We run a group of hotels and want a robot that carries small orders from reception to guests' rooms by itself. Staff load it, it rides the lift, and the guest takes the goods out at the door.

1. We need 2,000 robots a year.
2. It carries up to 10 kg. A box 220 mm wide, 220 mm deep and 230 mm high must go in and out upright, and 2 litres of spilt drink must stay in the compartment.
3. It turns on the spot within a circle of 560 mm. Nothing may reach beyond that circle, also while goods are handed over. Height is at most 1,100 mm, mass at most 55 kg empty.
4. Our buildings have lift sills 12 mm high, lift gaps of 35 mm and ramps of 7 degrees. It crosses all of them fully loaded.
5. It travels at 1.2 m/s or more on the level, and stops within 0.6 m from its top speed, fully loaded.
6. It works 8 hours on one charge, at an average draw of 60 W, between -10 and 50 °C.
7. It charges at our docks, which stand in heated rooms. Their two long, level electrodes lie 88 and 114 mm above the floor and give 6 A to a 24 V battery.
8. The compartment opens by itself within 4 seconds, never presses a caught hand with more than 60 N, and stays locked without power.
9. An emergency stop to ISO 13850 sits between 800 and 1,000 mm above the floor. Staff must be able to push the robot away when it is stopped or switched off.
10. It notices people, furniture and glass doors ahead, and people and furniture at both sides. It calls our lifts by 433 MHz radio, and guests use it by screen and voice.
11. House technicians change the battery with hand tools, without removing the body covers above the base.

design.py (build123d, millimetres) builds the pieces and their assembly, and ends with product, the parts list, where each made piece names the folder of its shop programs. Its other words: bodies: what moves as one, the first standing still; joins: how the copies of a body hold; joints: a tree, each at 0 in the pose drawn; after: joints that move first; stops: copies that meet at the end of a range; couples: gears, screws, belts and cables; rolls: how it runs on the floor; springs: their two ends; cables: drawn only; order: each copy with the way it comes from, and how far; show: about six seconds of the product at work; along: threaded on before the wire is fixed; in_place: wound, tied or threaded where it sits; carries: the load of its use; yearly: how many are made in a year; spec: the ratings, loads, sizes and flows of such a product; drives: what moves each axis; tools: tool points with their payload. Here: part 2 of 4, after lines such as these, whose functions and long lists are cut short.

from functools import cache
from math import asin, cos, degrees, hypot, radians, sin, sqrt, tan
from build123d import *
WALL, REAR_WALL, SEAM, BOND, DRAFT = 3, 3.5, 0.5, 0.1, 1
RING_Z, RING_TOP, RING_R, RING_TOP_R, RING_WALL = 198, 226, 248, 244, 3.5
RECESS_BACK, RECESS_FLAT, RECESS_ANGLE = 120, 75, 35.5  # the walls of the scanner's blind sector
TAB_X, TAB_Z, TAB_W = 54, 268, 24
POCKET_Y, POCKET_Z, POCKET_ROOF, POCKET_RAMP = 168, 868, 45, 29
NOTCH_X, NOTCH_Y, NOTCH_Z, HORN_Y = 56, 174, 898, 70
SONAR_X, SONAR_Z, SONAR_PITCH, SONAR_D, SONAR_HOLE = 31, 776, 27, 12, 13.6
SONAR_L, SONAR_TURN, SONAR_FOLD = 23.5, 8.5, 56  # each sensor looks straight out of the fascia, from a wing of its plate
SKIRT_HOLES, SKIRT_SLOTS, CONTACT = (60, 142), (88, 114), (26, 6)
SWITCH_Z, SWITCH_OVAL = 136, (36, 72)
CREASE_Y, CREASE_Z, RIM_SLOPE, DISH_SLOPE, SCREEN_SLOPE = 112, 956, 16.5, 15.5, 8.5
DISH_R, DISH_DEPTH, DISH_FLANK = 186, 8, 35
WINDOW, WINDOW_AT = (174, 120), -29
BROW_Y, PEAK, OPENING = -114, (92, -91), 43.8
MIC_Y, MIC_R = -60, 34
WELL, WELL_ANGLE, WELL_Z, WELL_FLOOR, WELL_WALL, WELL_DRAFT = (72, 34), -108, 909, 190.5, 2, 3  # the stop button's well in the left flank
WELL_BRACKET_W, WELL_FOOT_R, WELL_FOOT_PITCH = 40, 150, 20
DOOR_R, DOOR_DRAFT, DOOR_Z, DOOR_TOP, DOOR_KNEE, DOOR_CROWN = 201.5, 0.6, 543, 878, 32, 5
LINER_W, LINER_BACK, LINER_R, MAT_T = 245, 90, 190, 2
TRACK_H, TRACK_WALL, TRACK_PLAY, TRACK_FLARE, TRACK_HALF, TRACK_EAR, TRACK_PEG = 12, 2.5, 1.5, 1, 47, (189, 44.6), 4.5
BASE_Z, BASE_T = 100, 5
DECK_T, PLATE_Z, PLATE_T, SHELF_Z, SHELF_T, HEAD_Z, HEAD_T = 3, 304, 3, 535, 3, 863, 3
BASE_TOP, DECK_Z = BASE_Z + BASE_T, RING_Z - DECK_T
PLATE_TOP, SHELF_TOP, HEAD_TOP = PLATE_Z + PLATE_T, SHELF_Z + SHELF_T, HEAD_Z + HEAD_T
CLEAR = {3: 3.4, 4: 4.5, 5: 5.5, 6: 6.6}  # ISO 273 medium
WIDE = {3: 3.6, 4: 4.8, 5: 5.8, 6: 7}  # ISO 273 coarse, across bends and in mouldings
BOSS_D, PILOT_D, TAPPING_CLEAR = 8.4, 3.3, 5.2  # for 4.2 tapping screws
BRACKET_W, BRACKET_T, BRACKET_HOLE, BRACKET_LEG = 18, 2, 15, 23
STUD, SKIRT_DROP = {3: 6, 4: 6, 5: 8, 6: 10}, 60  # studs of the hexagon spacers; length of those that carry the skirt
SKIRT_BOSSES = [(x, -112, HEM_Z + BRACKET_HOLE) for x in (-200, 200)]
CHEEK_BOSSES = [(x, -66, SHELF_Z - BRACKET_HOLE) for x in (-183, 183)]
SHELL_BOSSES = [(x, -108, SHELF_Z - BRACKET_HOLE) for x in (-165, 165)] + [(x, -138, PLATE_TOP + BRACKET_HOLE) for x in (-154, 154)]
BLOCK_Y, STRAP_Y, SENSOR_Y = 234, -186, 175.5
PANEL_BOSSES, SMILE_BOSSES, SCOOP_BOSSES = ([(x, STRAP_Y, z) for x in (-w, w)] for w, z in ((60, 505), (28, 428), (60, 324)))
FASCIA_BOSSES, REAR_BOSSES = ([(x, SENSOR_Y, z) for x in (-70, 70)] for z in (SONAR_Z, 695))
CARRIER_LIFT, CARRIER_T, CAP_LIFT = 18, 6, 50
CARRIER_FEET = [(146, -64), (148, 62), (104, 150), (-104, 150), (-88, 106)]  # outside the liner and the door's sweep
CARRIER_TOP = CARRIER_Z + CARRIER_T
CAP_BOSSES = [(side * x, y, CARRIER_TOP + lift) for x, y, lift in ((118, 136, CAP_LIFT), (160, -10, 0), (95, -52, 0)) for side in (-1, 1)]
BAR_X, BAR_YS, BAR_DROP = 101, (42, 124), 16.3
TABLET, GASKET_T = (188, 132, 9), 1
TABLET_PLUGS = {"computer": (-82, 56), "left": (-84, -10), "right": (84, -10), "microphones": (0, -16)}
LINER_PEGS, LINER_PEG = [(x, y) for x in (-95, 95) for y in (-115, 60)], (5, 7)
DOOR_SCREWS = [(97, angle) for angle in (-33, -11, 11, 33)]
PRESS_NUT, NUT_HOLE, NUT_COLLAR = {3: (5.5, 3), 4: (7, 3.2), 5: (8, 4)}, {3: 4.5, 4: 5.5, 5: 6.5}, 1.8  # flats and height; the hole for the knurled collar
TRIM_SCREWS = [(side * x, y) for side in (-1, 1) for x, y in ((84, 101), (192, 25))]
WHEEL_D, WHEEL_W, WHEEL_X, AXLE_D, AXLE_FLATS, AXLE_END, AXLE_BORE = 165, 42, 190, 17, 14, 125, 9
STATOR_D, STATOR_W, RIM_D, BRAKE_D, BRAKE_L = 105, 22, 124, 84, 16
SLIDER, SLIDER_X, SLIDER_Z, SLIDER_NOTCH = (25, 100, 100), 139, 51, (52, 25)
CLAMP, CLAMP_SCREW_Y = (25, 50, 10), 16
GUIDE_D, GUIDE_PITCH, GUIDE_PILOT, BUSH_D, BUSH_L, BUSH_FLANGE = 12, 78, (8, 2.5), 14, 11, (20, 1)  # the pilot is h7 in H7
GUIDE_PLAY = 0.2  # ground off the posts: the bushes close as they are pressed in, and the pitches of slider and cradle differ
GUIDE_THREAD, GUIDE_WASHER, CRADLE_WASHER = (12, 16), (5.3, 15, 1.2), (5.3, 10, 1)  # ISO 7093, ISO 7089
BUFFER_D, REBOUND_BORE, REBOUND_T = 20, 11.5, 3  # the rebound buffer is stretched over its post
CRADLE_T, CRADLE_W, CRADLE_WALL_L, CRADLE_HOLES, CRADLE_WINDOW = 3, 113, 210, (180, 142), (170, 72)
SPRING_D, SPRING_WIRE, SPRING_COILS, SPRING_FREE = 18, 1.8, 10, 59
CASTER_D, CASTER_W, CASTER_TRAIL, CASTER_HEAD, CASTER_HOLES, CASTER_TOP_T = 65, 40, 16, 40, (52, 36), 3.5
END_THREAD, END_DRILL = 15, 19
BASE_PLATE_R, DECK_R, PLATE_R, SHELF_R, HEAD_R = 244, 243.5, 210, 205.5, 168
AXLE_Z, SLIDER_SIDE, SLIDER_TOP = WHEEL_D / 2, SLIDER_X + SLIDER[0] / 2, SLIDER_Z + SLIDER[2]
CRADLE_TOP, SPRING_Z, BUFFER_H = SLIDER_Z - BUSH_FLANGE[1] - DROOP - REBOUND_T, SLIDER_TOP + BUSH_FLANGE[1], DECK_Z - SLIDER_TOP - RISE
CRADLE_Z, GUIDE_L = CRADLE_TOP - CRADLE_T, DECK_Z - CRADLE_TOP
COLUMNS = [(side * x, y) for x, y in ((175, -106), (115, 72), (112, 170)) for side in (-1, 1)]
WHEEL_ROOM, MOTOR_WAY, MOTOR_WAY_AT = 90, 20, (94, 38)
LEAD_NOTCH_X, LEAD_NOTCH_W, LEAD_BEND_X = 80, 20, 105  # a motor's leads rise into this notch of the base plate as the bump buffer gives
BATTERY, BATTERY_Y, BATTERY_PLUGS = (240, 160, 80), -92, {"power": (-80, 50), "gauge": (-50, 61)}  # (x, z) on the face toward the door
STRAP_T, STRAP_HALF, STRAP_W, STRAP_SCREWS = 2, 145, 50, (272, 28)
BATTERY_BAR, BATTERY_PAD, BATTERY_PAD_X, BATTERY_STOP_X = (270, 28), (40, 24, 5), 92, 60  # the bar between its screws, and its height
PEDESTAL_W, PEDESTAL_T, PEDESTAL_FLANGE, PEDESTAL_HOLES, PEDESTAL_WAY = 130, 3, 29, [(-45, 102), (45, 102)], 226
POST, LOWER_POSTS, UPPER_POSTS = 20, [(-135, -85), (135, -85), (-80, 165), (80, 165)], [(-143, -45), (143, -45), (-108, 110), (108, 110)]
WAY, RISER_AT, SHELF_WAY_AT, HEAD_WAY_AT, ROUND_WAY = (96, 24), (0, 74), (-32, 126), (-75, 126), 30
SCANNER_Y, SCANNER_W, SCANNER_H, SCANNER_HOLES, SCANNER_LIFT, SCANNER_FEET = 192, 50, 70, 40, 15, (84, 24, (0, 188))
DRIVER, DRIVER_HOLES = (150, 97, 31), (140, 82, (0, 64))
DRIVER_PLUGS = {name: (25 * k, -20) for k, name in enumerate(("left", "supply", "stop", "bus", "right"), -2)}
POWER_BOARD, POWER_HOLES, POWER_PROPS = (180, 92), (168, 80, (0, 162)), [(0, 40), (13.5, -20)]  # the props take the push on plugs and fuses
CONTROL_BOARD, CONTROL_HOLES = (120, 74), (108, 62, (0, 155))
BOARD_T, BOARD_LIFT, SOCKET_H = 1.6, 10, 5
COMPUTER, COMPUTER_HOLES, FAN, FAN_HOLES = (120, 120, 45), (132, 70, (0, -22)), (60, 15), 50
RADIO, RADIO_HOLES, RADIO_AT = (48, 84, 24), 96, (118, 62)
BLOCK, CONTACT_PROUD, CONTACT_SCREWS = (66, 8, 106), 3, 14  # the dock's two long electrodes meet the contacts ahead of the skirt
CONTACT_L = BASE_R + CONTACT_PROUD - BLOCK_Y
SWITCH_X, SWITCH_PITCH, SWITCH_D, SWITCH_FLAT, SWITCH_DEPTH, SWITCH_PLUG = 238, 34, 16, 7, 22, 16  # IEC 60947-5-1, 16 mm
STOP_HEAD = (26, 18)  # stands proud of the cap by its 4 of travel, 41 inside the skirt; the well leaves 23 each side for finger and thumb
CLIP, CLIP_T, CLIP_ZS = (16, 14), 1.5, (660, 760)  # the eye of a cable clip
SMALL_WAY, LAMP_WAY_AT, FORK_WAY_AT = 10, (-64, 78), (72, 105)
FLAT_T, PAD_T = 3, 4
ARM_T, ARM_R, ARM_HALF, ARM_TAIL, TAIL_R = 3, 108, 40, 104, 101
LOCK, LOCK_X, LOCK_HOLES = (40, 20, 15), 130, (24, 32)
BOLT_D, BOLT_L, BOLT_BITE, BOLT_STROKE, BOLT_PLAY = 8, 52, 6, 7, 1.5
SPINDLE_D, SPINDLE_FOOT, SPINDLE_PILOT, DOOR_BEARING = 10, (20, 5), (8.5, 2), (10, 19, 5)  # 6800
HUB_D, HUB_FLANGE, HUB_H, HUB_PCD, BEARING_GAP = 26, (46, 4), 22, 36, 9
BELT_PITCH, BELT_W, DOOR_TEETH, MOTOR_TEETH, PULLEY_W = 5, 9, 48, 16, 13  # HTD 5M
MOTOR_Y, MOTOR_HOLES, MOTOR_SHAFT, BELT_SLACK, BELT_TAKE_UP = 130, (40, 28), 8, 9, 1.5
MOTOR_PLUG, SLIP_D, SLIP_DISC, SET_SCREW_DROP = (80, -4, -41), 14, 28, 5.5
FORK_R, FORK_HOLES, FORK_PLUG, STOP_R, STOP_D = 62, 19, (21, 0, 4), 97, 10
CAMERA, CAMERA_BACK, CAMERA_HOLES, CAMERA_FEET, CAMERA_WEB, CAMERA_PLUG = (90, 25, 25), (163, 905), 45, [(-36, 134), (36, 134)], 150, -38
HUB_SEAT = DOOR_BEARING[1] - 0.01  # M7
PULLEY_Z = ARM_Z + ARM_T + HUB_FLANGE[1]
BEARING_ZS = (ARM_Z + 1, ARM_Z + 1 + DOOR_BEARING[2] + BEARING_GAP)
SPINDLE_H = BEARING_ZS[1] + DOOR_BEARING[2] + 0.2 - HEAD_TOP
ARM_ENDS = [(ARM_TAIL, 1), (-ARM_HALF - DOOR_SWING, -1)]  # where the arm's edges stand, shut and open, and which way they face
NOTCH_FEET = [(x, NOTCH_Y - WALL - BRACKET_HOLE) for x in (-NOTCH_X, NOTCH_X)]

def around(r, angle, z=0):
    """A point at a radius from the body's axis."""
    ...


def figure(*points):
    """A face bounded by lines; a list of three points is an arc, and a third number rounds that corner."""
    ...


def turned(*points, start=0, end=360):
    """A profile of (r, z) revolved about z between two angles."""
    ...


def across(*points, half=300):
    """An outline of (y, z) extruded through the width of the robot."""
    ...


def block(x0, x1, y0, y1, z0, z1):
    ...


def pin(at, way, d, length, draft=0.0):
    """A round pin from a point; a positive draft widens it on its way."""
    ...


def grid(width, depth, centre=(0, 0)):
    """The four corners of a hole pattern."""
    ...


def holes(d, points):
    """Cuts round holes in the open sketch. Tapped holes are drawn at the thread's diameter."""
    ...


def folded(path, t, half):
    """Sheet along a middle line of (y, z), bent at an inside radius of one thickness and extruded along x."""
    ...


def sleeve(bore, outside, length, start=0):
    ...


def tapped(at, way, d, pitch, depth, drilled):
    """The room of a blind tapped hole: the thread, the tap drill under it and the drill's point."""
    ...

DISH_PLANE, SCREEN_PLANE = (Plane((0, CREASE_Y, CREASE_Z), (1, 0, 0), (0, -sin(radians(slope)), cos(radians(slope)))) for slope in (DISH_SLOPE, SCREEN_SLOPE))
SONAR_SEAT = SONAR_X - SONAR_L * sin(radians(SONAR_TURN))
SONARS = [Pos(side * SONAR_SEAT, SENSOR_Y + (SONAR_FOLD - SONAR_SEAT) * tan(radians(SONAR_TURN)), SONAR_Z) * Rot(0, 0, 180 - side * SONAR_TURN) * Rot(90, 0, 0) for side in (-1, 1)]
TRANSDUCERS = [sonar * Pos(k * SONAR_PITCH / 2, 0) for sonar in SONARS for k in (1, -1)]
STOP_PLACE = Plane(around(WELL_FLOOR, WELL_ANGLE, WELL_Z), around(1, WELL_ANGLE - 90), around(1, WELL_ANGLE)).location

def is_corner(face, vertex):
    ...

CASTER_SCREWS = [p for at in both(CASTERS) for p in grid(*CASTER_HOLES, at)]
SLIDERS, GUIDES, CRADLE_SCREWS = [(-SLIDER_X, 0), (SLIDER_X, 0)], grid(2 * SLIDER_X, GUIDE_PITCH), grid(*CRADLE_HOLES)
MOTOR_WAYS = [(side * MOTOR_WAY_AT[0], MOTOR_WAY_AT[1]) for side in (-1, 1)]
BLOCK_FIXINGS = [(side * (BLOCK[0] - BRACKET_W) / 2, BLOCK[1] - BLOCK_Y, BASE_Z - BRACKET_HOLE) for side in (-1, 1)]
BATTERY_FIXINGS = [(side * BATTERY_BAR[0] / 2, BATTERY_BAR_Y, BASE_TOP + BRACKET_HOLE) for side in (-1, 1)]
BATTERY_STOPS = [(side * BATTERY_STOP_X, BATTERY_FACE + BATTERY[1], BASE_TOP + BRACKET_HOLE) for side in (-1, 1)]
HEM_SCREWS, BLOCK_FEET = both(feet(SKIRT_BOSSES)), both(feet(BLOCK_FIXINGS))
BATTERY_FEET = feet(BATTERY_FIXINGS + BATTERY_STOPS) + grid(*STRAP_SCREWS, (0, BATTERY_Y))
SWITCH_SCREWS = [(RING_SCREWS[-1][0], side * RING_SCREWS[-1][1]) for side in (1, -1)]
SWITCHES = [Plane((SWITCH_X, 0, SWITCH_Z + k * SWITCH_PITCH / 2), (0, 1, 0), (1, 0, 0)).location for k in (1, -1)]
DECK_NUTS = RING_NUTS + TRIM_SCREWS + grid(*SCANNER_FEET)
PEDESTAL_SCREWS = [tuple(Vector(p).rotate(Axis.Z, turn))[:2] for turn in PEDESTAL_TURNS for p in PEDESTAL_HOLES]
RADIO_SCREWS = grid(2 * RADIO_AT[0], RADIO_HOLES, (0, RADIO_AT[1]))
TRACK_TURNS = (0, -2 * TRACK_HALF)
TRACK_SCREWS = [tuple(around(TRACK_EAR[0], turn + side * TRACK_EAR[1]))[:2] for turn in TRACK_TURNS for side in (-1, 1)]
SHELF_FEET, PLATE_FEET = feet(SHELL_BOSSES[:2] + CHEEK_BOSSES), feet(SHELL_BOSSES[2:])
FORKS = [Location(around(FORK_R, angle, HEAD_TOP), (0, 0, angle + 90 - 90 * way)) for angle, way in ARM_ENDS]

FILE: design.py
FORK_SCREWS = [tuple((fork * Pos(12, side * FORK_HOLES / 2)).position)[:2] for fork in FORKS for side in (-1, 1)]
STOPS = [tuple(around(STOP_R, angle + way * degrees(asin((STOP_D / 2 + 0.5) / STOP_R))))[:2] for angle, way in ARM_ENDS]
HUB_SCREWS = [tuple(around(HUB_PCD / 2, angle))[:2] for angle in (45, 135, 225, 315)]
CAMERA_PLANE = Plane((0, *CAMERA_BACK), (1, 0, 0), (0, cos(radians(POCKET_ROOF)), -sin(radians(POCKET_ROOF))))
BLOCK_Z = sum(SKIRT_HOLES) / 2
BLOCK_THREADS, BLOCK_HOLES = [(0, z - BLOCK_Z) for z in SKIRT_HOLES], [(-x, z - BLOCK_Z) for x, _, z in BLOCK_FIXINGS]
POWER_POSTS = grid(*POWER_HOLES) + [(x, y + POWER_HOLES[2][1]) for x, y in POWER_PROPS]
LOCK_SCREWS = grid(*LOCK_HOLES, (LOCK_X, 0))
WELL_FEET = [(side * WELL_FOOT_PITCH / 2, -WELL_FOOT_R) for side in (-1, 1)]
WELL_SCREWS = [tuple(Vector(p).rotate(Axis.Z, WELL_ANGLE))[:2] for p in WELL_FEET]

# Middle lines of the folded pieces, (y, z)
STRAP_TOP = BATTERY[2] + 1 + STRAP_T / 2
STRAP_PATH = [(side * y, z) for side in (-1, 1) for y, z in ((BATTERY[0] / 2 + 2, STRAP_TOP), (BATTERY[0] / 2 + 2, STRAP_T / 2), (STRAP_HALF, STRAP_T / 2))[::side]]
PEDESTAL_PATH = [(RECESS_BACK - y, z) for y, z in ((PEDESTAL_FLANGE, RING_Z + PEDESTAL_T / 2), (PEDESTAL_T / 2, RING_Z + PEDESTAL_T / 2),
                                                   (PEDESTAL_T / 2, PLATE_Z - PEDESTAL_T / 2), (PEDESTAL_FLANGE, PLATE_Z - PEDESTAL_T / 2))]
BRACKET_PATH = [(BRACKET_T / 2, BRACKET_LEG), (BRACKET_T / 2, BRACKET_T / 2), (BRACKET_LEG, BRACKET_T / 2)]
SWITCH_PATH = [(SWITCH_X - 38, DECK_Z - FLAT_T / 2), (SWITCH_X - FLAT_T / 2, DECK_Z - FLAT_T / 2), (SWITCH_X - FLAT_T / 2, SWITCH_Z - 56)]
CRADLE_PATH = [(side * y, z - CRADLE_T / 2) for side in (-1, 1) for y, z in ((CRADLE_W / 2, CRADLE_TOP), (CRADLE_W / 2, BASE_Z), (CRADLE_HOLES[1] / 2 + 10, BASE_Z))[::side]]
WELL_PATH = [(-r, z) for r, z in ((WELL_FOOT_R - 8, CARRIER_TOP + BRACKET_T / 2), (WELL_FLOOR - WELL_WALL - BRACKET_T / 2, CARRIER_TOP + BRACKET_T / 2), (WELL_FLOOR - WELL_WALL - BRACKET_T / 2, WELL_Z + 13))]
SENSOR_HALF = FASCIA_BOSSES[1][0] + 9
SENSOR_PATH = [(y, max(SONAR_FOLD - abs(y), 0) * tan(radians(SONAR_TURN)) - FLAT_T / 2) for y in (-SENSOR_HALF, -SONAR_FOLD, 0, SONAR_FOLD, SENSOR_HALF)]
SENSOR_PLATE_PLACE = Plane((0, SENSOR_Y, (SONAR_Z + REAR_BOSSES[0][2]) / 2), (0, 0, 1), (0, 1, 0)).location
CAMERA_RISE = CAMERA_BACK[1] - CAMERA_BACK[0] + BRACKET_T / sqrt(2)
CAMERA_PATH = [(CAMERA_WEB - 25, HEAD_TOP + BRACKET_T / 2), (CAMERA_WEB, HEAD_TOP + BRACKET_T / 2)] + [(y, y + CAMERA_RISE) for y in (CAMERA_WEB, CAMERA_WEB + 21)]


def make_base_plate():
    """The chassis: casters and cradle hang under it, battery and drive electrics lie on it, and its rim backs the skirt."""
    wheel, axle, seat, far = WHEEL_X - WHEEL_W / 2 - 6, AXLE_END - 3, BLOCK_Y - BLOCK[1], BASE_PLATE_R + 10
    corners = [(far, WHEEL_ROOM), (wheel, WHEEL_ROOM), (wheel, SLIDER[1] / 2 + 4), (axle, SLIDER[1] / 2 + 4), (axle, LEAD_NOTCH_W / 2), (LEAD_NOTCH_X, LEAD_NOTCH_W / 2)]
    with BuildPart() as plate:
        with BuildSketch() as plan:
            Circle(BASE_PLATE_R)
            for side in (-1, 1):
                room = [(x, k * y) for k in (1, -1) for x, y in corners[::k]]
                notch = [(BLOCK[0] / 2 + 4, far), (BLOCK[0] / 2 + 4, seat), (13, seat), (13, seat - 13)]
                add(figure(*[(side * x, y) for x, y in room]), mode=Mode.SUBTRACT)
                add(figure(*[(k * x, side * y) for k in (1, -1) for x, y in notch[::k]]), mode=Mode.SUBTRACT)
            fillet([v for v in plan.vertices() if is_corner(plan.face(), v)], 3)
            with Locations((0, BATTERY_Y + 20)):
                RectangleRounded(140, 80, 15, mode=Mode.SUBTRACT)
            holes(MOTOR_WAY, MOTOR_WAYS)
            holes(6, COLUMNS)
            holes(5, CASTER_SCREWS + CRADLE_SCREWS + BLOCK_FEET + BATTERY_FEET + HEM_SCREWS)
            holes(4, grid(*DRIVER_HOLES))
            holes(3, POWER_POSTS)
        extrude(amount=BASE_T)
    return plate.part


def make_cradle():
    """A channel under the base plate. Its four reamed holes place the guide posts, and so set the two wheels in line."""
    half, wall, tongue_w = SLIDER_SIDE, CRADLE_WALL_L / 2, SLIDER[1] / 2
    with BuildPart() as cradle:
        add(folded(CRADLE_PATH, CRADLE_T, half))
        with BuildSketch():
            with Locations(*grid(2 * half, 2 * (tongue_w + 30))):
                RectangleRounded(2 * (half - wall), 60, 1.5)
            RectangleRounded(*CRADLE_WINDOW, 15)
            with Locations(*GUIDES):
                Circle(GUIDE_PILOT[0] / 2)
            with Locations(*CRADLE_SCREWS):
                SlotOverall(WIDE[5] + 1.5, WIDE[5], rotation=90)
        extrude(amount=BASE_Z, mode=Mode.SUBTRACT)
    return cradle.part


def make_guide_post():
    """Its pilot and shoulder are drawn onto the cradle by a screw M5; a screw M6 through a wide hole of the deck holds its top."""
    r, pilot, end = (GUIDE_D - GUIDE_PLAY) / 2, GUIDE_PILOT[0] / 2 - 0.01, -GUIDE_PILOT[1]
    with BuildPart() as guide:
        add(turned((0, end), (pilot - 0.4, end), (pilot, end + 0.4), (pilot, 0), (r, 0), (r, GUIDE_L - 0.5), (r - 0.5, GUIDE_L), (0, GUIDE_L)))
        add([tapped((0, 0, end), (0, 0, 1), 5, 0.8, *GUIDE_THREAD), tapped((0, 0, GUIDE_L), (0, 0, -1), 6, 1, *GUIDE_THREAD)], mode=Mode.SUBTRACT)
    return guide.part


def make_wheel_slider():
    """Runs on four bushes, and stands on the upper flat of a motor's axle; the clamp lies in the notch under it."""
    width, _, height = SLIDER
    with BuildPart() as slider:
        with BuildSketch():
            Rectangle(*SLIDER[:2])
            holes(BUSH_D, [(0, -GUIDE_PITCH / 2), (0, GUIDE_PITCH / 2)])  # H7, reamed through
        extrude(amount=height)
        chamfer(slider.edges().filter_by(GeomType.CIRCLE), 0.5)
        with BuildSketch(Plane.YZ):
            Rectangle(*SLIDER_NOTCH, align=(Align.CENTER, Align.MIN))
            Rectangle(AXLE_D + 0.2, AXLE_Z + AXLE_FLATS / 2 - SLIDER_Z, align=(Align.CENTER, Align.MIN))
        extrude(amount=width / 2, both=True, mode=Mode.SUBTRACT)
        add([tapped((0, y, SLIDER_NOTCH[1]), (0, 0, 1), 6, 1, END_THREAD, END_DRILL) for y in (-CLAMP_SCREW_Y, CLAMP_SCREW_Y)], mode=Mode.SUBTRACT)
        add(tapped((0, 0, height), (0, 0, -1), 6, 1, END_THREAD, END_DRILL), mode=Mode.SUBTRACT)
    return slider.part


def make_spring():
    return sleeve(SPRING_D - 2 * SPRING_WIRE, SPRING_D, DECK_Z - SPRING_Z)


def make_axle_clamp():
    with BuildPart() as clamp:
        with BuildSketch():
            RectangleRounded(*CLAMP[:2], 3)
            holes(WIDE[6], [(0, -CLAMP_SCREW_Y), (0, CLAMP_SCREW_Y)])
        extrude(amount=CLAMP[2])
    return clamp.part


def make_battery_bar():
    """Presses the battery against its stops; with the bar off, the battery slides out on the door side."""
    span, height = BATTERY_BAR
    with BuildPart() as bar:
        with BuildSketch():
            RectangleRounded(span + BRACKET_W, height, 4)
            holes(TAPPING_CLEAR, [(-span / 2, 0), (span / 2, 0)])
        extrude(amount=FLAT_T)
    return bar.part


def make_battery_strap():
    with BuildPart() as strap:
        add(folded(STRAP_PATH, STRAP_T, STRAP_W / 2))
        with BuildSketch():
            with Locations(*grid(*STRAP_SCREWS[::-1])):
                SlotOverall(WIDE[5] + 2, WIDE[5], rotation=90)
        extrude(amount=STRAP_T, mode=Mode.SUBTRACT)
    return strap.part


def pad(width, depth, t):
    with BuildPart() as foam:
        with BuildSketch():
            RectangleRounded(width, depth, 2)
        extrude(amount=t)
    return foam.part


def make_battery_pad():
    return pad(*BATTERY_PAD)


def make_screen_pad():
    return pad(TABLET[0] - 20, 8, PAD_T)


def make_cover_bracket():
    """An equal angle; its holes take a press nut M4 or pass a screw M5."""
    with BuildPart() as bracket:
        add(folded(BRACKET_PATH, BRACKET_T, BRACKET_W / 2))
        add(pin((0, 0, BRACKET_HOLE), (0, 1, 0), NUT_HOLE[4], BRACKET_T), mode=Mode.SUBTRACT)
        add(pin((0, BRACKET_HOLE, 0), (0, 0, 1), NUT_HOLE[4], BRACKET_T), mode=Mode.SUBTRACT)
    return bracket.part


def switch_barrel(play=0):
    """What a 16 mm switch has behind the panel's face; the flat keeps it from turning."""
    return pin((0, 0, 0), (0, 0, -1), SWITCH_D + play, SWITCH_DEPTH) - block(-SWITCH_D, -SWITCH_FLAT - play / 2, -SWITCH_D, SWITCH_D, -SWITCH_DEPTH, 0)


def make_switch_bracket():
    with BuildPart() as bracket:
        add(folded(SWITCH_PATH, FLAT_T, 34))
        add([pin((y, x, DECK_Z), (0, 0, -1), NUT_HOLE[4], FLAT_T) for x, y in SWITCH_SCREWS], mode=Mode.SUBTRACT)
        add([Rot(0, 0, 90) * place * switch_barrel(0.2) for place in SWITCHES], mode=Mode.SUBTRACT)
    return bracket.part


def make_stop_bracket():
    """Takes the push on the stop button to the cap's carrier."""
    with BuildPart() as bracket:
        add(folded(WELL_PATH, BRACKET_T, WELL_BRACKET_W / 2))
        add([pin((x, y, CARRIER_TOP), (0, 0, 1), WIDE[4], BRACKET_T) for x, y in WELL_FEET], mode=Mode.SUBTRACT)
        add(Rot(0, 0, -WELL_ANGLE) * STOP_PLACE * switch_barrel(0.2), mode=Mode.SUBTRACT)
    return bracket.part


def make_contact_block():
    """Hangs in a notch of the base plate and takes the skirt's screws; on the sensor side it insulates the charging contacts."""
    with BuildPart() as bar:
        with BuildSketch():
            Rectangle(BLOCK[0], BLOCK[2])
            holes(4, BLOCK_THREADS)
            holes(CLEAR[4], BLOCK_HOLES)
            holes(CLEAR[3], [(k * CONTACT_SCREWS / 2, z - BLOCK_Z) for z in SKIRT_SLOTS for k in (-1, 1)])
        extrude(amount=BLOCK[1])
    return bar.part


def make_charging_contact():
    with BuildPart() as contact:
        with BuildSketch():
            RectangleRounded(*CONTACT, 2.5)
        extrude(amount=CONTACT_L)
        add([tapped((k * CONTACT_SCREWS / 2, 0, 0), (0, 0, 1), 3, 0.5, 7, 9) for k in (-1, 1)], mode=Mode.SUBTRACT)
    return contact.part


def make_deck():
    with BuildPart() as deck:
        with BuildSketch():
            Circle(DECK_R)
            with Locations(RISER_AT):
                SlotOverall(*WAY, mode=Mode.SUBTRACT)
            with Locations((0, -158)):
                RectangleRounded(120, 56, 10, mode=Mode.SUBTRACT)  # lets air from the open floor up into the body
            holes(WIDE[6], COLUMNS + GUIDES)
            holes(WIDE[5], PEDESTAL_SCREWS)
            holes(TAPPING_CLEAR, SWITCH_SCREWS)
            holes(NUT_HOLE[4], DECK_NUTS)
        extrude(amount=DECK_T)
    return deck.part


def make_pedestal():
    """One of three channels in the scanner's blind sector; it fits either way up."""
    with BuildPart() as channel:
        add(folded(PEDESTAL_PATH, PEDESTAL_T, PEDESTAL_W / 2))
        add([pin((x, y, RING_Z), (0, 0, 1), NUT_HOLE[5], PLATE_Z - RING_Z) for x, y in PEDESTAL_HOLES], mode=Mode.SUBTRACT)
        for x, z, d in ((-TAB_X, TAB_Z, NUT_HOLE[4]), (TAB_X, TAB_Z, NUT_HOLE[4]), (0, PEDESTAL_WAY, ROUND_WAY)):
            add([pin((x, RECESS_BACK, level), (0, -1, 0), d, PEDESTAL_T) for level in (z, RING_Z + PLATE_Z - z)], mode=Mode.SUBTRACT)
    return channel.part


def make_scanner_plate():
    with BuildPart() as plate:
        with BuildSketch():
            with Locations((0, SCANNER_Y)):
                RectangleRounded(SCANNER_FEET[0] + 16, SCANNER_W + 2, 5)
            holes(CLEAR[3], grid(SCANNER_HOLES, SCANNER_HOLES, (0, SCANNER_Y)))
            holes(WIDE[4], grid(*SCANNER_FEET))
        extrude(amount=FLAT_T)
    return plate.part


def make_electronics_plate():
    with BuildPart() as plate:
        with BuildSketch():
            Circle(PLATE_R)
            with Locations(RISER_AT):
                SlotOverall(*WAY, mode=Mode.SUBTRACT)
            with Locations((0, -146)):
                RectangleRounded(200, 64, 25, mode=Mode.SUBTRACT)  # air for the computer
            holes(WIDE[5], PEDESTAL_SCREWS + LOWER_POSTS)
            holes(TAPPING_CLEAR, PLATE_FEET)
            holes(12, TRIM_SCREWS)  # for the driver
            holes(NUT_HOLE[4], grid(*COMPUTER_HOLES) + RADIO_SCREWS)
            holes(3, grid(*CONTROL_HOLES))
        extrude(amount=PLATE_T)
    return plate.part


def post_section():
    """20 x 20 profile with four 6 mm slots and a core hole for M5."""
    h = POST / 2
    quarter = [(h, -h + 1), (h, -3), (h - 1.8, -3), (h - 1.8, -5.4), (h - 3.2, -5.4), (4.6, -3.2), (4.6, 3.2), (h - 3.2, 5.4), (h - 1.8, 5.4), (h - 1.8, 3), (h, 3), (h, h - 1)]
    return [tuple(Vector(p).rotate(Axis.Z, turn))[:2] for turn in (0, 90, 180, 270) for p in quarter]


def post(length):
    with BuildPart() as profile:
        with BuildSketch():
            Polygon(*post_section(), align=None)
            holes(4.2, [(0, 0)])
        extrude(amount=length)
        add([pin((0, 0, z), (0, 0, way), 5, END_THREAD + 2) for z, way in ((0, 1), (length, -1))], mode=Mode.SUBTRACT)
    return profile.part


def make_lower_post():
    return post(SHELF_Z - PLATE_TOP)


def make_upper_post():
    return post(HEAD_Z - SHELF_TOP)


def make_shelf():
    with BuildPart() as shelf:
        with BuildSketch():
            Circle(SHELF_R)
            with Locations(SHELF_WAY_AT):
                SlotOverall(*WAY, mode=Mode.SUBTRACT)
            holes(64, grid(90, 90, (0, -35)))
            holes(10, [(0, 0)])  # clears the liner's sprue mark
            holes(WIDE[5], LOWER_POSTS)
            holes(CLEAR[5], UPPER_POSTS)
            holes(TAPPING_CLEAR, SHELF_FEET)
            holes(LINER_PEG[0] + 1.5, LINER_PEGS)
            holes(NUT_HOLE[4], TRACK_SCREWS)
            holes(TRACK_PEG + 0.6, [around(DOOR_R - WALL / 2, turn) for turn in TRACK_TURNS])
        extrude(amount=SHELF_T)
    return shelf.part


def make_mat():
    with BuildPart() as mat:
        with BuildSketch():
            w, back = LINER_W / 2 - 3.5, LINER_BACK - 3.5
            front = -sqrt((LINER_R - 3.5) ** 2 - w ** 2)
            add(figure([(-w, front), (0, 3.5 - LINER_R), (w, front)], (w, back, 12), (-w, back, 12)))
        extrude(amount=MAT_T)
    return mat.part


def make_head_plate():
    """The ceiling of the compartment; it carries the door, its drive, the camera and the cap."""
    with BuildPart() as plate:
        with BuildSketch() as plan:
            Circle(HEAD_R)
            add(figure((-118, 100), (118, 100), (118, 162), (-118, 162)))
            add(figure([(-PEAK[0], PEAK[1]), (0, BROW_Y + 2), PEAK], (200, PEAK[1]), (200, 162), (-200, 162), (-200, PEAK[1])), mode=Mode.INTERSECT)
            fillet([v for v in plan.vertices() if is_corner(plan.face(), v)], 5)
            holes(ROUND_WAY, [HEAD_WAY_AT])
            holes(SMALL_WAY, [LAMP_WAY_AT, FORK_WAY_AT])
            holes(SPINDLE_PILOT[0] + 0.2, [(0, 0)])
            holes(CLEAR[5], UPPER_POSTS)
            holes(CLEAR[6], CARRIER_FEET)
            holes(NUT_HOLE[3], FORK_SCREWS)
            holes(NUT_HOLE[4], CAMERA_FEET + NOTCH_FEET + LOCK_SCREWS)
            holes(NUT_HOLE[5], STOPS)
            with Locations((0, MOTOR_Y + (BELT_TAKE_UP - BELT_SLACK) / 2)):  # the motor slides in to fit the belt, and out to tension it
                SlotCenterToCenter(BELT_TAKE_UP + BELT_SLACK, MOTOR_SHAFT + 4, rotation=90, mode=Mode.SUBTRACT)
                with GridLocations(*MOTOR_HOLES, 2, 2):
                    SlotCenterToCenter(BELT_TAKE_UP + BELT_SLACK, CLEAR[4], rotation=90, mode=Mode.SUBTRACT)
        extrude(amount=HEAD_T)
    return plate.part


def make_cap_carrier():
    """A horseshoe that reaches over the door's sweep and holds the cap on both sides of the brow; the belt runs in its opening."""
    half = [(45, -70, 20), (65, -78, 20), (158, -78, 12), (172, -20, 40), (166, 70, 40), (128, 146, 20), (114, 160, 8), (95, 160, 5), (95, 115, 3), (79, 115, 5), (79, 10, 20), (40, -44, 20)]
    with BuildPart() as carrier:
        with BuildSketch():
            add(figure(*half, *[(-x, y, r) for x, y, r in half[::-1]]))
            holes(TAPPING_CLEAR, CAP_BOSSES)
            holes(6, CARRIER_FEET)
            holes(4, WELL_SCREWS)
        extrude(amount=CARRIER_T)
    return carrier.part


def make_door_spindle():
    (foot_d, foot_h), seat, r = SPINDLE_FOOT, BEARING_ZS[0] - HEAD_TOP, SPINDLE_D / 2
    pilot, end = SPINDLE_PILOT[0] / 2, -SPINDLE_PILOT[1]
    with BuildPart() as spindle:
        add(turned((3, end), (pilot - 0.4, end), (pilot, end + 0.4), (pilot, 0), (foot_d / 2, 0), (foot_d / 2, foot_h), (r + 1.25, foot_h), (r + 1.25, seat), (r, seat),
                   (r, SPINDLE_H - 0.5), (r - 0.5, SPINDLE_H), (3, SPINDLE_H)))
    return spindle.part


def make_door_hub():
    r, (flange_d, flange_t), seat, lip = HUB_D / 2 - 0.025, HUB_FLANGE, HUB_SEAT / 2, 8
    with BuildPart() as hub:
        add(turned((seat, 0.5), (seat + 0.5, 0), (r - 0.5, 0), (r, 0.5), (r, ARM_T), (flange_d / 2, ARM_T), (flange_d / 2, ARM_T + flange_t), (r, ARM_T + flange_t),
                   (r, HUB_H - 0.5), (r - 0.5, HUB_H), (lip, HUB_H), (lip, HUB_H - 2), (seat, HUB_H - 2)))
        with Locations(*HUB_SCREWS):
            Hole(CLEAR[3] / 2)
    return hub.part


def make_bearing_spacer():
    return sleeve(15, 18, BEARING_GAP)


def make_spindle_spacer():
    return sleeve(SPINDLE_D + 0.4, SPINDLE_D + 2, BEARING_GAP)


def make_door_arm():
    """A sector from the hub to the door's flange; its edges trip the light barriers. The tooth on its tail lifts the bolt by a ramp as the door
    shuts, and then stands square behind it."""
    def on(r, angle):
        return tuple(around(r, angle))[:2]
    y = BOLT_D / 2 + BOLT_PLAY
    root, tip = ((sqrt(r * r - y * y), y) for r in (TAIL_R, ARM_R))
    with BuildPart() as arm:
        with BuildSketch() as plan:
            add(figure((0, 0), [on(ARM_R, angle) for angle in (-ARM_HALF, 0, ARM_HALF)], [on(TAIL_R, ARM_HALF + 8), on(TAIL_R, 70), root], tip, on(ARM_R, ARM_TAIL - 8), on(TAIL_R, ARM_TAIL)))
            Circle(HUB_FLANGE[0] / 2 + 2)
            fillet([v for v in plan.vertices() if is_corner(plan.face(), v) and abs(v.Y - y) > 0.01], 1.5)
            holes(HUB_D + 0.2, [(0, 0)])
            holes(40, [around(60, angle) for angle in (-10, 32, 74)])
            holes(3, HUB_SCREWS)
            holes(NUT_HOLE[4], [around(r, angle) for r, angle in DOOR_SCREWS])
        extrude(amount=ARM_T)
    return arm.part


def make_camera_bracket():
    with BuildPart() as bracket:
        add(folded(CAMERA_PATH, BRACKET_T, CAMERA[0] / 2))
        add(block(-26, 26, MOTOR_Y - 20, CAMERA_WEB + 5, HEAD_TOP, HEAD_TOP + 10), mode=Mode.SUBTRACT)
        add([block(x, x + 16, CAMERA_WEB - 5, CAMERA_WEB + 30, HEAD_TOP + 19, HEAD_TOP + 60) for x in (-46, 30)], mode=Mode.SUBTRACT)
        add([pin((x, y, HEAD_TOP), (0, 0, 1), WIDE[4], BRACKET_T) for x, y in CAMERA_FEET], mode=Mode.SUBTRACT)
        with BuildSketch(CAMERA_PLANE):
            with GridLocations(CAMERA_HOLES, 0, 2, 1):
                Circle(CLEAR[3] / 2)
        extrude(amount=-BRACKET_T, mode=Mode.SUBTRACT)
    return bracket.part


def make_screen_bar():
    with BuildPart() as bar:
        with BuildSketch():
            SlotCenterToCenter(2 * BAR_X, 13)
            holes(TAPPING_CLEAR, [(-BAR_X, 0), (BAR_X, 0)])
        extrude(amount=FLAT_T)
    return bar.part


def make_screen_gasket():
    with BuildPart() as gasket:
        with BuildSketch():
            RectangleRounded(*TABLET[:2], 5)
            RectangleRounded(WINDOW[0] + 1, WINDOW[1] + 1, 2, mode=Mode.SUBTRACT)
        extrude(amount=GASKET_T * 1.5)  # squeezed by a third
    return gasket.part


def make_sensor_plate():
    """Ties fascia and rear shell together, and is folded to a shallow roof with an ultrasonic sensor on each wing."""
    height, local = SONAR_Z - REAR_BOSSES[0][2], SENSOR_PLATE_PLACE.inverse()
    with BuildPart() as plate:
        add(folded(SENSOR_PATH, FLAT_T, height / 2 + 9))
        with BuildSketch():
            RectangleRounded(height + 18, 2 * SENSOR_HALF, 8)
            holes(TAPPING_CLEAR, [(local * Pos(p)).position for p in FASCIA_BOSSES + REAR_BOSSES])
        extrude(amount=20, both=True, mode=Mode.INTERSECT)
        for side, sonar in zip((-1, 1), SONARS):
            with BuildSketch(Plane(local * sonar)):
                with Locations((side * SONAR_SEAT / 2, -height / 2)):
                    RectangleRounded(SONAR_FOLD + 6, height - 24, 8)
            extrude(amount=10, both=True, mode=Mode.SUBTRACT)
        add([local * place * pin((0, 0, 1), (0, 0, -1), CLEAR[3], FLAT_T + 2) for place in TRANSDUCERS], mode=Mode.SUBTRACT)
    return plate.part


def make_panel_strap():
    """A flat plate across the bosses of three neighbouring covers, drawn in (x, z)."""
    low, middle, high = (row[0][2] for row in (SCOOP_BOSSES, SMILE_BOSSES, PANEL_BOSSES))
    width = 2 * PANEL_BOSSES[1][0]
    with BuildPart() as plate:
        with BuildSketch():
            with Locations((0, (low + high) / 2)):
                RectangleRounded(width + 18, high - low + 18, 8)
            for start, end in ((low, middle), (middle, high)):
                with Locations((0, (start + end) / 2)):
                    RectangleRounded(width - 22, end - start - 24, 8, mode=Mode.SUBTRACT)
            holes(TAPPING_CLEAR, [(x, z) for x, _, z in PANEL_BOSSES + SMILE_BOSSES + SCOOP_BOSSES])
        extrude(amount=FLAT_T)
    return plate.part


def board(size, pattern, props=()):
    with BuildPart() as laminate:
        with BuildSketch():
            Rectangle(*size)
            holes(3.2, [*grid(*pattern[:2]), *props])
        extrude(amount=BOARD_T)
    return laminate.part


def make_power_board():
    return board(POWER_BOARD, POWER_HOLES, POWER_PROPS)


def make_control_board():
    return board(CONTROL_BOARD, CONTROL_HOLES)

# Bought units, to the usual catalogue sizes of their class. The hub motor's z points outward from the middle of the wheel

def make_wheel_axle():
    end, shoulder, bore = AXLE_END - WHEEL_X, SLIDER_SIDE - WHEEL_X, AXLE_BORE / 2
    with BuildPart() as axle:
        add(turned((bore, end), (AXLE_D / 2 - 1, end), (AXLE_D / 2, end + 1), (AXLE_D / 2, -8), (11, -8), (11, 8), (AXLE_D / 2, 8), (AXLE_D / 2, 18), (0, 18), (0, 0), (bore, 0)))
        add([block(-10, 10, y, y + 5, end, shoulder) for y in (AXLE_FLATS / 2, -AXLE_FLATS / 2 - 5)], mode=Mode.SUBTRACT)
    return axle.part


def make_wheel_stator():
    """27 laminated teeth on a pressed web."""
    with BuildPart() as stator:
        with BuildSketch():
            Circle(36)
            with PolarLocations(43, 27):
                Rectangle(20, 5)
            Circle(STATOR_D / 2, mode=Mode.INTERSECT)
            holes(62, [(0, 0)])
        extrude(amount=STATOR_W / 2, both=True)
        add(sleeve(22, 64, 4, -2))
    return stator.part


def make_wheel_winding():
    with BuildPart() as winding:
        with BuildSketch(Plane.YZ.offset(37)):
            RectangleRounded(8.2, STATOR_W + 7, 3)
            Rectangle(5, STATOR_W, mode=Mode.SUBTRACT)
        coil = extrude(amount=13, mode=Mode.PRIVATE)
        add([coil.rotate(Axis.Z, k * 360 / 27) for k in range(27)])
        add(sleeve(76, 82, 2, -STATOR_W / 2 - 4))
    return winding.part


def make_wheel_encoder():
    """The ring board with the encoder's read head and the Hall sensors."""
    with BuildPart() as encoder:
        add(sleeve(44, 60, 1.6, -3.6))
        add(block(22.5, 28, -5, 5, -13, -3.6))
    return encoder.part


def make_wheel_brake():
    """Coil, springs and pressure plates, fast on the axle; they grip the disc until the coil is fed."""
    r, end = BRAKE_D / 2, -WHEEL_W / 2 - 1
    with BuildPart() as brake:
        add(sleeve(AXLE_D, BRAKE_D, BRAKE_L, end - BRAKE_L))
        add(turned((0, end), (17, end), (17, end - 2), (r - 4, end - 2), (r - 4, end - 4.5), (0, end - 4.5)), mode=Mode.SUBTRACT)
    return brake.part


def make_brake_disc():
    """The lined disc, on a hub of the motor's cover."""
    r, side = BRAKE_D / 2 - 5, -WHEEL_W / 2
    return turned((9.5, side), (15, side), (15, side - 3.1), (r, side - 3.1), (r, side - 5.4), (9.5, side - 5.4))


def make_wheel_rotor():
    """30 magnets in their steel ring."""
    with BuildPart() as ring:
        with BuildSketch():
            Circle(STATOR_D / 2 + 6)
            holes(STATOR_D + 1.2, [(0, 0)])
            with PolarLocations(STATOR_D / 2, 30):
                Rectangle(6, 1.2, mode=Mode.SUBTRACT)
        extrude(amount=STATOR_W / 2, both=True)
    return ring.part


def make_wheel_rim():
    side, bore = WHEEL_W / 2, STATOR_D / 2 + 6
    return turned((0, side), (RIM_D / 2, side), (RIM_D / 2, 4 - side), (bore, 4 - side), (bore, side - 4), (21, side - 4), (21, 8), (17.5, 8), (17.5, 18), (15, 18), (15, 19), (0, 19))


def make_wheel_cover():
    side = WHEEL_W / 2
    with BuildPart() as cover:
        add(turned((9.5, -side), (RIM_D / 2, -side), (RIM_D / 2, 4 - side), (21, 4 - side), (21, -8), (17.5, -8), (17.5, -18), (15, -18), (15, -19), (9.5, -19)))
        add([pin(around(RIM_D / 2 - 3.5, angle, -side), (0, 0, -1), 6, 1.5) for angle in range(30, 360, 60)])
    return cover.part


def make_tyre():
    r, w = WHEEL_D / 2, WHEEL_W / 2
    grooves = [p for z in (-8, 6) for p in ((r, z), (r - 2, z), (r - 2, z + 2), (r, z + 2))]
    return turned((RIM_D / 2, -w), (r, -w, 7), *grooves, (r, w, 7), (RIM_D / 2, w))


def make_caster_top():
    with BuildPart() as top:
        with BuildSketch(Plane.XY.offset(BASE_Z)):
            RectangleRounded(CASTER_HOLES[0] + 12, CASTER_HOLES[1] + 12, 6)
            holes(6.2, grid(*CASTER_HOLES))
        extrude(amount=-CASTER_TOP_T)
        r = CASTER_HEAD / 2 - 1
        add(turned((0, BASE_Z - 1), (r, BASE_Z - 1), (r, BASE_Z - 8), (5, BASE_Z - 8), (5, BASE_Z - 13), (9, BASE_Z - 13), (9, BASE_Z - 15), (0, BASE_Z - 15)))
    return top.part


def make_caster_fork():
    half = CASTER_W / 2
    with BuildPart() as fork:
        add(pin((0, 0, BASE_Z - 8), (0, 0, -1), CASTER_HEAD, 9))
        add(across((16, BASE_Z - 16), (-18, BASE_Z - 16), (-CASTER_TRAIL - 14, CASTER_D / 2 - 11, 9), (-CASTER_TRAIL + 9, CASTER_D / 2 - 11, 9), half=6.5))
        add(pin((-half, -CASTER_TRAIL, CASTER_D / 2), (1, 0, 0), 8, CASTER_W))
        add([pin((side * half, -CASTER_TRAIL, CASTER_D / 2), (-side, 0, 0), 13, 1.8) for side in (-1, 1)])
        add([pin((0, 0, BASE_Z - 8), (0, 0, -1), 10.1, 5), pin((0, 0, BASE_Z - 12.9), (0, 0, -1), 19, 5)], mode=Mode.SUBTRACT)
    return fork.part


def make_caster_wheel():
    r, half = CASTER_D / 2, CASTER_W / 2
    return turned((4.05, 6.7), (r, 6.7, 3), (r, half, 3), (r - 8, half), (r - 10, half - 2), (4.05, half - 2))


def make_bush():
    with BuildPart() as bush:
        add(sleeve(GUIDE_D + 0.1, BUSH_D + 0.08, BUSH_L, -BUSH_L))
        add(sleeve(GUIDE_D + 0.1, *BUSH_FLANGE))
    return bush.part


def make_bump_buffer():
    r = BUFFER_D / 2
    return turned((0, -STUD[6]), (3, -STUD[6]), (3, 0), (r, 0), (r, BUFFER_H), (0, BUFFER_H))


def make_cable_clip():
    """A wire saddle; the cables run along y."""
    width, height = CLIP
    with BuildPart() as clip:
        with BuildSketch(Plane.XZ):
            with Locations((0, CLIP_T + height / 2)):
                RectangleRounded(width + 2 * CLIP_T, height + 2 * CLIP_T, 2)
                RectangleRounded(width, height, 1, mode=Mode.SUBTRACT)
        extrude(amount=2.5, both=True)
        add(block(-10, 10, -7, 7, 0, CLIP_T))
    return clip.part


def make_push_on_fastener():
    """Its teeth spring apart on the peg and bite into it."""
    r = LINER_PEG[0] / 2 - 0.15
    return turned((r, 1), (4, 0), (5.75, 0), (5.75, 0.3), (4.1, 0.3), (r, 1.4))


def case(size, flange=None, points=(), corner=3):
    """A closed housing on a 2 mm mounting flange."""
    with BuildPart() as unit:
        with BuildSketch():
            RectangleRounded(*size[:2], corner)
        extrude(amount=size[2])
        if flange:
            with BuildSketch():
                RectangleRounded(*flange, 3)
                holes(WIDE[4], points)
            extrude(amount=2)
    return unit.part


def make_battery():
    with BuildPart() as battery:
        add(case(BATTERY, corner=6))
        for (x, z), (w, h) in zip(BATTERY_PLUGS.values(), ((9, 5), (6, 3))):  # XT60 socket, and that of the gauge
            add(block(x - w, x + w, -BATTERY[1] / 2 - SOCKET_H, -BATTERY[1] / 2, z - h, z + h))
    return battery.part


def make_servo_driver():
    with BuildPart() as driver:
        add(case((DRIVER[0] - 22, *DRIVER[1:]), DRIVER[:2], grid(*DRIVER_HOLES[:2])))
        add([block(x - 9, x + 9, y - 6, y + 6, DRIVER[2], DRIVER[2] + 8) for x, y in DRIVER_PLUGS.values()])  # sockets
        add([block(x - 1, x + 1, -6, 44, DRIVER[2], DRIVER[2] + 6) for x in range(-56, 57, 8)])
    return driver.part


def make_computer():
    with BuildPart() as computer:
        add(case(COMPUTER, (COMPUTER_HOLES[0] + 12, COMPUTER_HOLES[1] + 20), grid(*COMPUTER_HOLES[:2])))
        add([block(x - 2, x + 2, -70, 70, COMPUTER[2] - 10, COMPUTER[2]) for x in range(-50, 51, 10)], mode=Mode.SUBTRACT)
        add([block(x - 6, x + 6, COMPUTER[1] / 2, COMPUTER[1] / 2 + 4, 20, 32) for x in range(-48, 49, 16)])  # sockets
        add([pin((x, y, COMPUTER[2]), (0, 0, -1), 3, 8) for x, y in grid(FAN_HOLES, FAN_HOLES)], mode=Mode.SUBTRACT)
    return computer.part


def make_fan():
    with BuildPart() as fan:
        with BuildSketch():
            RectangleRounded(FAN[0], FAN[0], 4)
            holes(FAN[0] - 3, [(0, 0)])
            holes(CLEAR[3], grid(FAN_HOLES, FAN_HOLES))
            Circle(12)
            with PolarLocations(20, 7):
                Rectangle(19, 1.5, rotation=15)
        extrude(amount=FAN[1])
    return fan.part


def radio(aerials):
    with BuildPart() as unit:
        add(case(RADIO, (RADIO[0] - 16, RADIO_HOLES + 12), [(0, -RADIO_HOLES / 2), (0, RADIO_HOLES / 2)]))
        add([pin((x, -30, RADIO[2]), (0, 0, 1), 10, 110, -0.8) for x in aerials])
        add(block(-8, 8, 14, 26, RADIO[2], RADIO[2] + 5))  # socket
    return unit.part


def make_scanner():
    with BuildPart() as scanner:
        add(case((SCANNER_W, SCANNER_W, 35)))
        add(turned((0, 35), (23.5, 35), (21.5, 60), (22.5, 60), (22.5, SCANNER_H, 2), (0, SCANNER_H)))
        add(block(-8, 8, -SCANNER_W / 2 - SOCKET_H, -SCANNER_W / 2, 5, 15))  # socket
        add([pin((x, y, 0), (0, 0, 1), 3, 7) for x, y in grid(SCANNER_HOLES, SCANNER_HOLES)], mode=Mode.SUBTRACT)
    return scanner.part


def make_camera():
    with BuildPart() as camera:
        add(case(CAMERA, corner=12))
        add(block(CAMERA_PLUG - 5, CAMERA_PLUG + 5, -3, 3, -SOCKET_H, 0))  # USB-C socket
        add([pin((x, 0, CAMERA[2]), (0, 0, -1), 8, 1) for x in (-32, -17, 11, 32)], mode=Mode.SUBTRACT)
        add([pin((k * CAMERA_HOLES / 2, 0, 0), (0, 0, 1), 3, 7) for k in (-1, 1)], mode=Mode.SUBTRACT)
    return camera.part


def make_sonar():
    with BuildPart() as sonar:
        add(case((46, 20, 10)))
        for x in (-SONAR_PITCH / 2, SONAR_PITCH / 2):
            add(pin((x, 0, 10), (0, 0, 1), SONAR_D, SONAR_L - 10))
            add(block(x - 5, x + 5, -10 - SOCKET_H, -10, 2, 8))  # sockets: the bus goes in and out
            add([pin((x, 0, SONAR_L), (0, 0, -1), SONAR_D - 3, 1), pin((x, 0, 0), (0, 0, 1), 3, 7)], mode=Mode.SUBTRACT)
    return sonar.part


def make_touchscreen():
    with BuildPart() as tablet:
        add(case(TABLET, corner=5))
        add([block(x - 5, x + 5, y - 3, y + 3, -SOCKET_H, 0) for x, y in TABLET_PLUGS.values()])  # sockets
    return tablet.part


def d_shaft(start, length, play=0):
    """The gearmotor's 8 mm shaft with its flat."""
    return pin((0, 0, start), (0, 0, 1), MOTOR_SHAFT + play, length) - block(3 + play / 2, 6, -5, 5, start, start + length)


def make_door_motor():
    """Worm gearbox, motor can and encoder cap, under its mounting face."""
    with BuildPart() as motor:
        add(block(-29, 29, -20, 20, -36, 0))
        add(pin((29, -4, -20), (1, 0, 0), 31, 62))
        x, y, z = MOTOR_PLUG
        add(block(x - 3, x + 3, y - 8, y + 8, z, z + 10))  # socket
        add([pin((x, y, 0), (0, 0, -1), 4, 8) for x, y in grid(*MOTOR_HOLES)] + [pin((0, 0, 0), (0, 0, -1), MOTOR_SHAFT + 0.06, 25)], mode=Mode.SUBTRACT)
    return motor.part


def make_motor_shaft():
    with BuildPart() as shaft:
        add(pin((0, 0, -25), (0, 0, 1), MOTOR_SHAFT, 32))
        add(d_shaft(7, PULLEY_Z + PULLEY_W - HEAD_Z - 7))
    return shaft.part


def pulley_r(teeth):
    """Radius over the teeth of an HTD 5M pulley."""
    return teeth * BELT_PITCH / radians(360) - 0.57


def pulley(teeth):
    r = pulley_r(teeth)
    with BuildPart() as wheel:
        with BuildSketch():
            Circle(r)
            with PolarLocations(r - 0.6, teeth):
                Circle(1.55, mode=Mode.SUBTRACT)
        extrude(amount=PULLEY_W)
        add([pin((0, 0, z), (0, 0, 1), 2 * r + 5, 1) for z in (0, PULLEY_W - 1)])
    return wheel.part


def make_door_pulley():
    with BuildPart() as wheel:
        add(pulley(DOOR_TEETH))
        Hole(HUB_D / 2)
        with Locations(*HUB_SCREWS):
            Hole(CLEAR[3] / 2)
        chamfer(wheel.edges().filter_by(GeomType.CIRCLE).filter_by(lambda e: abs(e.radius - HUB_D / 2) < 0.01), 0.5)
    return wheel.part


def make_motor_pulley():
    with BuildPart() as wheel:
        add(pulley(MOTOR_TEETH))
        Hole(SLIP_D / 2 + 0.03)
    return wheel.part


def make_slip_hub():
    """Two linings and a disc spring grip the pulley. They slip at 2 N m, two thirds of the gearmotor's peak, which is 30 N on the door's edge:
    a caught hand frees itself with or without power. The bolt keeps the door shut."""
    r, disc, top = SLIP_D / 2, SLIP_DISC / 2, PULLEY_W + 9
    with BuildPart() as hub:
        add(turned((0, -9), (9, -9), (9, -2), (disc, -2), (disc, 0), (r, 0), (r, PULLEY_W), (disc, PULLEY_W), (disc, PULLEY_W + 3), (10, PULLEY_W + 4), (10, top), (0, top)))
        add([d_shaft(-9, top + 9, 0.04), pin((0, 0, -SET_SCREW_DROP), (1, 0, 0), 4, 10)], mode=Mode.SUBTRACT)
    return hub.part


def make_belt():
    """The back of the belt; its teeth are left off"""
    lean = degrees(asin((pulley_r(DOOR_TEETH) - pulley_r(MOTOR_TEETH)) / MOTOR_Y))
    with BuildPart() as belt:
        with BuildSketch():
            for grown, mode in ((1.7, Mode.ADD), (0, Mode.SUBTRACT)):
                large = [tuple(around(pulley_r(DOOR_TEETH) + grown, angle))[:2] for angle in (-90 - lean, 0, 90 + lean)]
                small = [tuple(around(pulley_r(MOTOR_TEETH) + grown, angle) + (0, MOTOR_Y))[:2] for angle in (90 + lean, 180, 270 - lean)]
                add(figure(large, small), mode=mode)
        extrude(amount=BELT_W)
    return belt.part


def make_end_switch():
    """A fork light barrier; the arm's edge enters along +x and stands at the origin."""
    with BuildPart() as fork:
        add([block(-6, 16, -4, 4, 0, 13.5), block(8, 16, -13, 13, 0, 3)])
        add(block(16, FORK_PLUG[0], -4, 4, 1, 7))  # socket
        add(block(-6, 3, -4, 4, 5, 10), mode=Mode.SUBTRACT)
        with Locations((12, -FORK_HOLES / 2), (12, FORK_HOLES / 2)):
            Hole(CLEAR[3] / 2)
    return fork.part


def make_door_lock():
    """A solenoid on a flange. Its spring throws the bolt toward -x, so the door stays locked without power."""
    with BuildPart() as lock:
        add(case(LOCK, (LOCK[0], LOCK_HOLES[1] + 10), grid(*LOCK_HOLES), corner=1))
        add(block(-4, 4, LOCK[1] / 2, LOCK[1] / 2 + SOCKET_H, 6, 12))  # socket
        add(pin((-LOCK[0] / 2, 0, LOCK[2] / 2), (1, 0, 0), BOLT_D + 0.1, LOCK[0]), mode=Mode.SUBTRACT)
    return lock.part


def make_door_bolt():
    """The solenoid's plunger, from its tip; the collar ends its throw, and lets a service hand draw it."""
    r, collar = BOLT_D / 2, LOCK_X + LOCK[0] / 2 - ARM_R + BOLT_BITE
    return turned((0, 0), (r, 0, 1), (r, collar), (r + 1.5, collar), (r + 1.5, BOLT_L), (0, BOLT_L))


def make_door_stop():
    return turned((0, -7), (2.5, -7), (2.5, 0), (STOP_D / 2, 0), (STOP_D / 2, 8.3), (0, 8.3))


def panel_switch(*head):
    """A short-bodied switch; its terminals lie in a socket that opens sideways."""
    with BuildPart() as switch:
        add([turned((0, 0), *head), switch_barrel()])
        add(block(SWITCH_D / 2 - SOCKET_H, SWITCH_D, -4.5, 4.5, -SWITCH_PLUG - 3, -SWITCH_PLUG + 3), mode=Mode.SUBTRACT)
    return switch.part


def make_stop_button():
    r, top = STOP_HEAD[0] / 2, STOP_HEAD[1]
    return panel_switch((10, 0), (10, top - 9), (r, top - 7), (r, top, 2), (0, top))


def make_push_switch():
    return panel_switch((9.5, 0), (9.5, 3, 1), (7, 3), (7, 5, 1), (0, 5))


def grommet(length, width, t=3):
    """For an opening in a sheet whose underside is z = 0."""
    with BuildPart() as ring:
        for start, height, grown, mode in ((-1.5, 1.5, 1.6, Mode.ADD), (0, t, 0, Mode.ADD), (t, 1.5, 5, Mode.ADD), (-1.5, t + 3, -4, Mode.SUBTRACT)):
            with BuildSketch(Plane.XY.offset(start)):
                if length > width:
                    SlotOverall(length + grown, width + grown)
                else:
                    Circle((width + grown) / 2)
            extrude(amount=height, mode=mode)
    return ring.part


def hexagon(flats, length, bore, depth, stud=0):
    """A nut, or a spacer with a thread in its top and a stud under it."""
    with BuildPart() as body:
        with BuildSketch():
            RegularPolygon(flats / 2, 6, major_radius=False)
        extrude(amount=length)
        add(pin((0, 0, length), (0, 0, -1), bore, depth), mode=Mode.SUBTRACT)
        if stud:
            add(pin((0, 0, 0), (0, 0, -1), bore, stud))
    return body.part


def standoff(d, length):
    return hexagon({3: 5, 4: 7, 5: 8, 6: 10}[d], length, d, 2 * d, STUD[d])


def press_nut(d):
    """Stands on the far face of a sheet; its knurled collar cuts into the hole."""
    with BuildPart() as nut:
        add(hexagon(*PRESS_NUT[d], d, PRESS_NUT[d][1]))
        add(sleeve(d, NUT_HOLE[d] + 0.08, NUT_COLLAR, -NUT_COLLAR))
    return nut.part


@cache
def screw(name):
    """A standard screw by its name; the shank points to -z from the face that bears."""
    kind, size = name.split()
    d, length = map(float, size.lstrip("M").split("x"))
    r = d / 2
    tip = [(0, -length), (0.76 * r, -length), (r, 0.12 * d - length)]
    if kind == "ISO4762":
        head_r = {3: 2.75, 4: 3.5, 5: 4.25, 6: 5}[d]
        top, outline = d, tip + [(r, 0), (head_r, 0), (head_r, d, 0.1 * d)]
    elif kind == "ISO7380":
        top, outline = 0.55 * d, tip + [(r, 0), (0.95 * d, 0), [(0.95 * d, 0.08 * d), (0.72 * d, 0.37 * d), (0.4 * d, 0.55 * d)]]
    elif kind == "ISO10642":
        top, outline = 0, tip + [(r, -0.62 * d), (1.12 * d, 0)]
    elif kind == "ISO4026":
        top, outline = 0, tip + [(r, 0)]
    else:
        top, outline = 0.8 * d, [(0, -length), (0.1 * d, -length), (r, 0.8 * d - length), (r, 0), (0.95 * d, 0), (0.95 * d, 0.8 * d, 0.4 * d)]
    with BuildPart() as part:
        add(turned(*outline, (0, top)))
        with BuildSketch(Plane.XY.offset(top)):
            RegularPolygon((0.4 if kind == "ISO4762" else 0.28) * d, 6, major_radius=False)
        extrude(amount=-0.4 * d, mode=Mode.SUBTRACT)
    return part.part


# Where the copies stand

def down(points, z):
    """Screws driven from above, or pieces that stand at this height."""
    return [Pos(p[0], p[1], z) for p in points]


def up(points, z):
    """Screws driven from below."""
    return [Pos(p[0], p[1], z) * Rot(180, 0, 0) for p in points]


def facing(points, way, shift=0):
    """Copies whose z points along y (way 1) or against it, shifted that way."""
    return [Plane((x, y + way * shift, z), (-way, 0, 0), (0, way, 0)).location for x, y, z in points]


HALF_TURN = Rot(0, 0, 180)
SIDES = [HALF_TURN, Location()]  # left, right
WHEELS = [side * Plane((WHEEL_X, 0, AXLE_Z), (0, 1, 0), (1, 0, 0)).location for side in SIDES]
BUSHES = [place for p in GUIDES for place in up([p], SLIDER_Z) + down([p], SLIDER_TOP)]
STANDING, HANGING = Pos(0, 0, -BRACKET_HOLE), Pos(0, 0, BRACKET_HOLE) * Rot(0, 180, 0)
BRACKETS = [(use, place) for use, places in {
    "skirt": [turn * Pos(p) * STANDING for turn in SIDES[::-1] for p in SKIRT_BOSSES],
    "battery stop": [Pos(p) * STANDING for p in BATTERY_STOPS],
    "battery bar": [STANDING * place for place in facing(BATTERY_FIXINGS, 1)],
    "block": [turn * Pos(0, 0, BRACKET_HOLE) * place * HALF_TURN for turn in SIDES[::-1] for place in facing(BLOCK_FIXINGS, 1)],
    "shelf": [Pos(p) * HANGING for p in SHELL_BOSSES[:2] + CHEEK_BOSSES],
    "plate": [Pos(p) * STANDING for p in SHELL_BOSSES[2:]],
    "notch": [Plane((x, NOTCH_Y - WALL, NOTCH_Z + BRACKET_HOLE), (-1, 0, 0), (0, -1, 0)).location for x in (-NOTCH_X, NOTCH_X)],
}.items() for place in places]
LOOM_X, LOOM_Y = UPPER_POSTS[-1][0] - POST / 2, UPPER_POSTS[-1][1]  # the inner face of a rear post
CLIPS = [*[("Deck-1", place) for place in up([(x, 12) for x, _ in BATTERY_PLUGS.values()], DECK_Z)],
         *[("Switch bracket-1", place * Plane((26, 0, -FLAT_T), (0, 1, 0), (0, 0, -1)).location) for place in SWITCHES],
         *[(f"Upper post-{k}", Plane((side * LOOM_X, LOOM_Y, z), (0, 1, 0), (-side, 0, 0)).location) for k, side in ((3, -1), (4, 1)) for z in CLIP_ZS]]
TERMINALS = [(k * CONTACT_SCREWS / 2, BLOCK_Y - BLOCK[1], z) for z in SKIRT_SLOTS for k in (-1, 1)]
UNDER_SCREEN = SCREEN_PLANE.location * Pos(0, WINDOW_AT, -WALL - GASKET_T)
UNDER_DISH = DISH_PLANE.offset(-DISH_DEPTH - WALL)
MIC_PLACE = UNDER_DISH.location * Pos(0, (MIC_Y - UNDER_DISH.origin.Y) / cos(radians(DISH_SLOPE)), -3)
TABLET_PLACE = UNDER_SCREEN * Pos(0, 0, -TABLET[2])
